**Product**
A strut channel spring nut: a threaded fixing that drops into a slotted steel channel and stays put until a bolt is fitted.

**Who needs it**
Electricians and pipe fitters hang clamps, brackets and trays from light channel, often overhead with one hand free. They need a thread anywhere along the run, without drilling or reaching the channel's ends.

**Must fit**
- Bolt: 1/4-20 UNC. Its tip may project below the thread.
- Both channels are 31.75 mm wide, with a 17.4 mm mouth and inturned lips:

| | Deep | Shallow |
|---|---|---|
| Outside depth | 19.05 mm | 15.9 mm |
| Wall and lip thickness | 1.9 mm | 1.0 mm |
| Width between walls | 27.95 mm | 29.75 mm |
| Lip edges above floor | 12.35 mm | 10.1 mm |

**Fitting**
- Goes in through the mouth by hand, with a push of 30 N at most.
- Stays where it is left, even in an upright channel.
- Comes to rest within 5° of square. Nothing can hold it while the bolt is tightened.

**Loads, deep channel**
- 2.2 kN straight out of the mouth, without yielding.
- 1.0 kN along the channel, without slipping.
- Bolt tightened to 7 N m.
- The shallow channel has no load rating, but the nut must fit and hold.

**Environment**
Indoors, with occasional condensation.

**Volume and cost**
- 500,000 a year.
- Factory cost of €0.20 or less, packed.

**Design reasoning**

**What the channel and the fitter ask**

The nut must be narrower than 17.4 mm going in and wider than that once inside. The shallow channel sets the height: everything must squeeze under lips 10.1 mm above the floor. The deep one sets the reach: the spring must still push when the lips are at 12.35 mm.

The bolt, not the hung load, is the worst case for strength. At 7 N m its pull is about 7,000 / (0.2 × 6.35) = 5.5 kN, two and a half times the 2.2 kN rating.

**Design decisions**

1. **A long block that turns a quarter turn.** The block is 14.3 mm wide, so it drops through the mouth lengthwise. It is 27.4 mm long, so once turned it spans both lips, with 0.55 mm to spare between the deep channel's walls.

2. **Two corners cut back, two left sharp.** A plain rectangle of this size is 30.9 mm across its diagonal and jams after 37°. A block short enough to spin freely would be 24.0 mm long. Its ends would then lie 12.0 mm from the axis, and the wall outside each lip groove would be 0.8 mm thick before its rim is rounded, instead of up to 2.5 mm. I keep the length and cut half of each end back by 13°, at two opposite corners. Left unrounded, those corners would still span 28.0 mm, so they get a 5.5 mm radius. The sharp pair meets the walls at 92° clockwise. Tightening also turns the nut clockwise, so the walls take the torque.

3. **Toothed grooves for the lips.** Two grooves, 19.3 mm apart, match the centres of the deep channel's lips. Each is 3.1 mm wide before its rims are rounded, and 2.3 mm deep. With plain faces, grip along the channel would rest on friction alone, which varies with damp and with how well the bolt is tightened. So each groove has three wedge teeth on its inner wall and two on its outer, staggered, with crests sloping at 45°. In the deep channel they centre the lip and bite both its edges as the bolt tightens.

4. **7.9 mm thick, squeezed from both sides.** Closed, the spring is 2.0 mm high, so nut and spring need 9.9 of the 10.1 mm. Much thicker would not enter the shallow channel. Thinner bends: beside the hole the section modulus is (14.3 − 6.35) × 7.9² / 6, about 81 mm³ after the countersink. The lips act 9.65 mm from the axis and the thread's force about 1.8 mm from it, a lever of 7.9 mm. At 5.5 kN that gives 2,750 × 7.9 / 81 = 270 MPa. A 6 mm nut would see about 470 MPa.

5. **Mild steel S235, coined and case hardened.** Die-cast zinc is cheap to shape, but its teeth are too soft to cut steel lips. Milling grooves and teeth at half a minute each would take some 4,200 machine hours a year, which the cost aim rules out. Cold coining forms grooves, teeth and spring slot in one stroke. In return, the groove walls slope 10°, the rims are rounded and nothing is undercut. Hardening after tapping gives the teeth a hard skin.

6. **A spring that nests.** A straight coil of 2.5 turns in 1.0 mm wire stacks at least three wires high. With a 6.4 mm free height it would travel 3.4 mm at most, and the shallow channel needs 6.4 + 7.9 − 10.1 = 4.2 mm. A coil narrowing from 14.2 to 9.8 mm outside drops its turns inside one another, closes to two wires and travels 4.4 mm. Its smallest bore, 7.8 mm, lets the bolt's tip through with 0.7 mm a side.

7. **1.0 mm wire.** At 1.1 mm the closed spring is 2.2 mm high, which leaves no clearance under the shallow lips, and the force rises by 1.1⁴, or 46%. In 1.0 mm wire I estimate 3.3 N/mm at first, stiffening to 25 N at 4.25 mm.

8. **A foot that slides.** The spring turns with the nut, and its flat last quarter turn slides on the floor. The coil is left-hand, so the wire's cut end trails during the clockwise turn.

9. **The spring's leg is peened into the nut.** Welding would soften both the spring and the hardened skin. Instead, a straight leg lies in a blind slot in the underside, 6.8 mm from the axis. A 45° ramp at the slot's end stops the leg's crank and so centres the coil on the thread. A forked punch closes the slot's walls to 0.4 mm under the 1.0 mm wire. The slot costs no extra operation, since the coining die forms it.

10. **A countersink on the grooved face.** It is 7.6 mm across at 90°, so a bolt pushed blind through a bracket finds the hole. That leaves 7.3 mm of thread, 1.15 diameters.

**Making the nut**

- Crop blanks from flat bar, shaping the ends.
- Coin cold in a closed die.
- Drill, countersink and tap.
- Case harden and temper, then tumble lightly so that the teeth stay sharp.
- Zinc plate and bake.

**Making the spring**

- Form leg, crank and coil in one cycle of a wire former.
- Stress relieve, zinc plate and bake.

Nothing is bought in finished. The bolt and channel are the customer's.

**Joining nut and spring**

1. Finish and gauge the nut first, since furnace heat would ruin the spring.
2. Lay it underside up in a nest.
3. Lay the leg in the slot with its crank against the ramp. The wire's end is then flush with the nut's side.
4. Hold the top turn flat and peen the slot's walls.
5. Check grip, height and thread, and try it in a sample channel.

**Check against the brief**

- **Through the mouth, under the lips:** met through the mouth, at 14.3 mm in 17.4 mm. To be tested under the shallow lips, where only 0.2 mm is spare at nominal sizes, so a shallower channel would refuse it. The tolerances of nut, wire, plating and lips must be added up before release. If they exceed 0.2 mm, the shallow channel's own nut, described below, must be thinner as well as longer.
- **Push of 30 N:** to be tested. The estimate is 7 N in the deep channel and about 25 N in the shallow one. Force climbs past 40 N if the spring is pressed solid, only 0.15 mm further, so the sum of tolerances must cover the push too.
- **Stays put upright:** to be tested. Square-edged deep lips leave 1.35 mm of squeeze, 1.35 × 3.3 = 4.5 N, to hold 20 g. Lips worn to a sharp edge sink deeper into the teeth and leave only about 1.3 N. The shallow lips, 2.25 mm lower, squeeze the spring harder.
- **Within 5° of square:** met in the deep channel, where the corners stop it 2° past. Missed by the corners in the shallow one, where they stop it 12° past and the grooves must square it on the lips. Before release for that channel, it needs its own nut, still to be drawn, 27.4 + (29.75 − 27.95) = 29.2 mm long, whose corners again stop it about 2° past. That costs a second coining die and a second item to stock, which the buyer must accept. The nut also has to be turned clockwise, up to the stop.
- **2.2 kN pull-out:** to be tested with the bolt tightened, which already loads the nut harder, as the next line shows. The pull alone gives 1,100 × 7.9 / 81 = 107 MPa against a yield of 235 MPa.
- **7 N m:** to be tested. The 270 MPa is above S235's 235 MPa, so the nut depends on quenching to strengthen its core. I ask for a core yield of 320 MPa. Without it the nut bends slightly but does not collapse, since the fully plastic limit is 1.5 × 235 = 350 MPa. That is no pass: if quenched S235 falls short of 320 MPa, a stronger case-hardening steel must replace it.
- **1.0 kN slip:** to be tested. The teeth decide it.
- **Bolt tip below the thread:** met, with 0.7 mm a side inside the free coil and an estimated 0.45 mm when it is squeezed.
- **Condensation:** to be tested on plated samples, including the peened area, where the zinc is disturbed.
- **€0.20 at 500,000 a year:** not costed. Nut, spring, plating, joining and packing have yet to be priced. Coining, one-cycle wire forming and peening without a third piece serve it.
- **Peening a hardened nut:** first-off parts must show that the thin case does not chip. If it does, the slot and its edges must be masked during case hardening.

design.py (build123d, millimetres) builds the pieces and their assembly, and ends with product, the parts list, where each made piece names the folder of its shop programs. Its other words: bodies: what moves as one, the first standing still; joins: how the copies of a body hold; joints: a tree, each at 0 in the pose drawn; springs: their two ends; order: each copy with the way it comes from, and how far; show: about six seconds of the product at work; stands: false if it is held, hung or bolted down; set: formed after fitting; hosted: borne by the machine named in part_of; part_of: the larger machine; yearly: how many are made in a year; spec: the ratings, loads, sizes and flows of such a product; turn: leaves its place by turning; tools: tool points with their payload.

FILE: design.py
"""Strut channel nut with a short spring, 1/4-20 UNC, for shallow 1-1/4 in channel."""
from math import pi, radians, sin, tan

from build123d import *


# The mate, not supplied: 1-1/4 x 3/4 in (31.75 wide) strut channel, 27.95 between the walls
CHANNEL_H, CHANNEL_WALL, MOUTH, LIP_DROP = 19.05, 1.9, 17.4, 4.8
LIP_Z = CHANNEL_H - CHANNEL_WALL - LIP_DROP  # lips above the floor; the spring suits 10 to 12.5, so 5/8 in channel too

# Nut
LENGTH, WIDTH, THICK = 27.4, 14.3, 7.9
END_RELIEF, CORNER_R = 13, 5.5  # two corners are cut back and rounded for the quarter turn; the sharp ones stop it
TURN_STOPS = (-92, 37)  # from lengthwise in the channel to where the sharp corners meet its walls
THREAD_D, THREAD_PITCH = 6.35, 1.27  # 1/4-20 UNC-2B to ASME B1.1, drawn at the major diameter
SINK_D = 7.6
GROOVE_X = (MOUTH + CHANNEL_WALL) / 2  # under the lips
GROOVE_W, GROOVE_DEPTH, GROOVE_DRAFT = 3.1, 2.3, 10
RIM_R, ROOT_R = 1.1, 0.3
INNER_TEETH, OUTER_TEETH, TOOTH_PITCH, TOOTH_ANGLE = 3, 2, 6.35, 80
SLOT_X, SLOT_DEPTH = 6.8, 1.6
SLOT_W, SLOT_DRAFT, SLOT_R = 1.3, 5, 0.2  # mouth, draft and radii for the coining rib
PEEN_Y, PEEN_L, PEEN_GAP, PEEN_BITE = -5, 2.8, 0.4, 0.02  # the slot's walls are peened tight round the spring's leg
DENT_SPACING, DENT_DEPTH = 3, 1.2  # the edges of the forked peening punch go past the wire's centre

# Spring: a leg in the slot, and a left-hand coil that narrows to a foot; drawn free, the channel preloads it
WIRE_D = 1.0
CRANK_R, CRANK_ANGLE = 2, 45  # the leg steps down out of the slot, whose ramped end stops it
PITCH = 3.6
COIL = (  # radius, degrees, pitch; the turns nest, and close to two wires
    (6.6, 180, 0),  # flat seat against the nut
    (6.0, 90, 0),
    (6.0, 90, PITCH),
    (5.3, 180, PITCH),
    (4.7, 180, PITCH),
    (4.4, 90, PITCH),
    (4.4, 90, 0),  # flat foot
)
FREE_HEIGHT = WIRE_D + sum(pitch * arc / 360 for _, arc, pitch in COIL)
LEG_Z = SLOT_DEPTH - WIRE_D / 2
CRANK_SETBACK = 2 * CRANK_R * tan(radians(CRANK_ANGLE / 2))
RAMP_L = SLOT_DEPTH / sin(radians(CRANK_ANGLE)) - CRANK_SETBACK
LEG_L = WIDTH / 2 - SLOT_DEPTH / tan(radians(CRANK_ANGLE)) - CRANK_SETBACK
SLOT_END = -(CRANK_R - WIRE_D / 2) * tan(radians(CRANK_ANGLE / 2))  # the crank's back lies on it, which centres the coil on the thread

# The spring's squeeze in the channel
PASSING = FREE_HEIGHT + THICK - LIP_Z  # the nut just passes under the lips, 7 N
SEATED = PASSING - (GROOVE_W - CHANNEL_WALL) / 2  # the lips lie on the teeth, 4.5 N
PRESSED = PASSING + 1  # as the fitter holds it down to turn it, 12 N
CLOSED = FREE_HEIGHT - 2 * WIRE_D


def outline():
    """The nut in plan."""
    half = [(LENGTH / 2 - WIDTH / 2 * tan(radians(END_RELIEF)), -WIDTH / 2), (LENGTH / 2, 0), (LENGTH / 2, WIDTH / 2)]
    with BuildSketch() as plan:
        Polygon(*half, *[(-x, -y) for x, y in half], align=None)
        fillet([v for v in plan.vertices() if v.X * v.Y < -1], CORNER_R)
    return plan.sketch


def furrow(width, depth, draft, rim_r, root_r):
    """The section of a coined furrow under y = 0, with sloping walls and round edges."""
    with BuildSketch() as section:
        Trapezoid(width, depth, 90 - draft, rotation=180, align=(Align.CENTER, Align.MIN))
        Rectangle(2 * width, rim_r, align=(Align.CENTER, Align.MIN))
        fillet(section.vertices().group_by(Axis.Y)[1].sort_by(Axis.X)[1:3], rim_r)
        fillet(section.vertices().group_by(Axis.Y)[0], root_r)
    return section.sketch


def groove():
    """The room for one channel lip, under z = 0, with staggered teeth whose crests fall at 45 degrees."""
    flank = GROOVE_DEPTH * tan(radians(TOOTH_ANGLE / 2))
    with BuildPart() as room:
        with BuildSketch(Plane.XZ):
            add(furrow(GROOVE_W, GROOVE_DEPTH, GROOVE_DRAFT, RIM_R, ROOT_R))
        extrude(amount=WIDTH, both=True)
        for side, count in ((-1, INNER_TEETH), (1, OUTER_TEETH)):
            with BuildSketch():
                with Locations((side * GROOVE_W / 2, 0)), GridLocations(0, TOOTH_PITCH, 1, count):
                    Polygon((0, 0), (side * GROOVE_DEPTH, -side * flank), (side * GROOVE_DEPTH, side * flank), align=None)
            extrude(amount=2 * GROOVE_DEPTH, dir=(-side, 0, -1), mode=Mode.SUBTRACT)
    return room.part


def slot():
    """The room for the spring's leg, over z = 0: open at the nut's side, and ending in a ramp."""
    with BuildPart() as room:
        with BuildSketch(Plane.XZ):
            with Locations((SLOT_X, 0)):
                add(furrow(SLOT_W, SLOT_DEPTH, SLOT_DRAFT, SLOT_R, SLOT_R), rotation=180)
        extrude(amount=WIDTH)
        with BuildSketch(Plane.YZ.offset(SLOT_X)) as ramp:
            Polygon((SLOT_END, 0), (WIDTH, 0), (SLOT_END - THICK / tan(radians(CRANK_ANGLE)), THICK), align=None)
            fillet(ramp.vertices().sort_by(Axis.X)[1], CRANK_R - WIRE_D / 2)
        extrude(amount=SLOT_W, both=True, mode=Mode.SUBTRACT)
    return room.part


def coined_nut():
    with BuildPart() as nut:
        extrude(outline(), amount=THICK)
        with Locations((0, 0, THICK)), PolarLocations(GROOVE_X, 2):
            add(groove(), mode=Mode.SUBTRACT)
        add(slot(), mode=Mode.SUBTRACT)
    return nut.part


def open_nut():
    """The nut before the spring is peened in."""
    with BuildPart() as nut:
        add(coined_nut())
        with Locations((0, 0, THICK)):
            CounterSinkHole(THREAD_D / 2, SINK_D / 2, counter_sink_angle=90)
    return nut.part


def make_nut():
    across, blank = Plane((SLOT_X, PEEN_Y, 0), x_dir=(1, 0, 0), z_dir=(0, -1, 0)), open_nut()
    with BuildPart() as nut:
        add(blank)
        with BuildSketch(across):
            Rectangle(DENT_SPACING, DENT_DEPTH, align=(Align.CENTER, Align.MIN))
            Rectangle(PEEN_GAP, 2 * LEG_Z, mode=Mode.SUBTRACT)
            with Locations((0, LEG_Z)):
                Circle(WIRE_D / 2 - PEEN_BITE, mode=Mode.SUBTRACT)
        extrude(amount=PEEN_L / 2, both=True)
        dent_w = (nut.part.volume - blank.volume) / (PEEN_L * DENT_DEPTH)  # the dents give the lips their metal
        with BuildSketch(across):
            with Locations((DENT_SPACING / 2, 0)):
                Polygon((-dent_w, 0), (0, 0), (0, DENT_DEPTH), align=None)  # bevelled toward the wire
            mirror(about=Plane.YZ)
        extrude(amount=PEEN_L / 2, both=True, mode=Mode.SUBTRACT)
    return nut.part


def make_spring():
    eighths = [(radius, pitch) for radius, arc, pitch in COIL for _ in range(arc // 45)]
    with BuildPart() as spring:
        with BuildLine(Plane.YZ.offset(SLOT_X)):
            leg = PolarLine((-WIDTH / 2, LEG_Z), LEG_L, 0)
            crank = JernArc(leg @ 1, leg % 1, CRANK_R, -CRANK_ANGLE)
            ramp = PolarLine(crank @ 1, RAMP_L, -CRANK_ANGLE)
            JernArc(ramp @ 1, ramp % 1, CRANK_R, CRANK_ANGLE)
        at, heading, outward = Vector(SLOT_X, 0, -WIRE_D / 2), Vector(0, 1, 0), Vector(1, 0, 0)
        for (radius, pitch), (_, next_pitch) in zip(eighths, eighths[1:] + eighths[-1:]):
            centre = at - outward * radius - (0, 0, pitch / 8)
            outward = outward.rotate(Axis.Z, 45)
            leaving = outward.rotate(Axis.Z, 90) * radius - (0, 0, min(pitch, next_pitch) / (2 * pi))
            with BuildLine():
                eighth = Spline(at, centre + outward * radius, tangents=[heading, leaving])
            at, heading = eighth @ 1, leaving
        with BuildSketch(Plane((SLOT_X, -WIDTH / 2, LEG_Z), z_dir=(0, 1, 0))):
            Circle(WIRE_D / 2)
        sweep()
    return spring.part


if __name__ == "__main__":
    assembly = Compound(children=[
        Location((0, 0, FREE_HEIGHT)) * make_nut(),  # Nut-1
        Location((0, 0, FREE_HEIGHT)) * make_spring(),  # Spring-1
    ])

product = {
    "name": "Strut channel spring nut",
    "yearly": 500000,
    "part_of": "1-1/4 in strut channel frame",
    "pieces": {
        "Nut": {"folder": "nut", "material": "mild steel S235", "finish": "zinc steel", "set": True},
        "Spring": {"folder": "spring", "material": "spring steel", "finish": "zinc steel"},
    },
    "stands": False,  # it is held in the channel
    "bodies": {"foot": ["Spring-1"], "nut": ["Nut-1"]},
    "joins": [["Nut-1", "Spring-1", "stake"]],
    # The channel is the host: its floor seats the spring, its walls stop the turn and its lips stop the rise.
    # Until it is bolted, the whole nut can also be pushed along the channel
    "joints": [{"name": "fit", "type": "turn-slide", "on": "foot", "moves": "nut", "at": [0, 0, FREE_HEIGHT], "axis": [0, 0, 1],
                "range": {"slide": [-CLOSED, 0], "turn": TURN_STOPS}, "hosted": True}],
    "springs": [{"copy": "Spring-1", "from": ["foot", [0, 0, 0]], "to": ["nut", [0, 0, FREE_HEIGHT + LEG_Z]]}],
    "order": [{"put": ["Nut-1"]}, {"put": ["Spring-1"], "from": [0, 0, -1], "travel": 10}],
    "show": [
        {"move": {"fit.slide": -PRESSED}, "seconds": 1},  # pressed under the lips
        {"move": {"fit.turn": -90}, "seconds": 1.5},  # turned clockwise
        {"move": {"fit.slide": -SEATED}, "seconds": 1},  # lifted onto the lips
        {"move": {"fit.slide": -PRESSED}, "seconds": 1},  # taken out again
        {"move": {"fit.turn": 0}, "seconds": 1},
        {"move": {"fit.slide": 0}, "seconds": 0.5},
    ],
    "spec": {
        "size": [LENGTH, WIDTH, FREE_HEIGHT + THICK],
        "grams": 20,
        # Ends and grooves mate with the 31.75 mm channel whose sizes stand above; 41.3 mm strut takes a larger nut
        "mates": [["Nut-1", "1/4-20"], ["Nut-1", "strut nut 31.75", [0, 0, FREE_HEIGHT + THICK], [0, 1, 0]]],
        "swap": {"pull": [0, 0, 1], "grip": "Nut-1", "release": "fit.turn", "live": False, "tools": True},
        "work": [{"drive": "fit.slide", "by": "finger", "out": "fit.slide", "travel": CLOSED}],
        "loads": [{"on": "Nut-1", "newtons": 2200, "way": [0, 0, 1], "at": [0, 0, FREE_HEIGHT + THICK / 2]}],  # allowable pull-out, from bolt to lips
    },
}
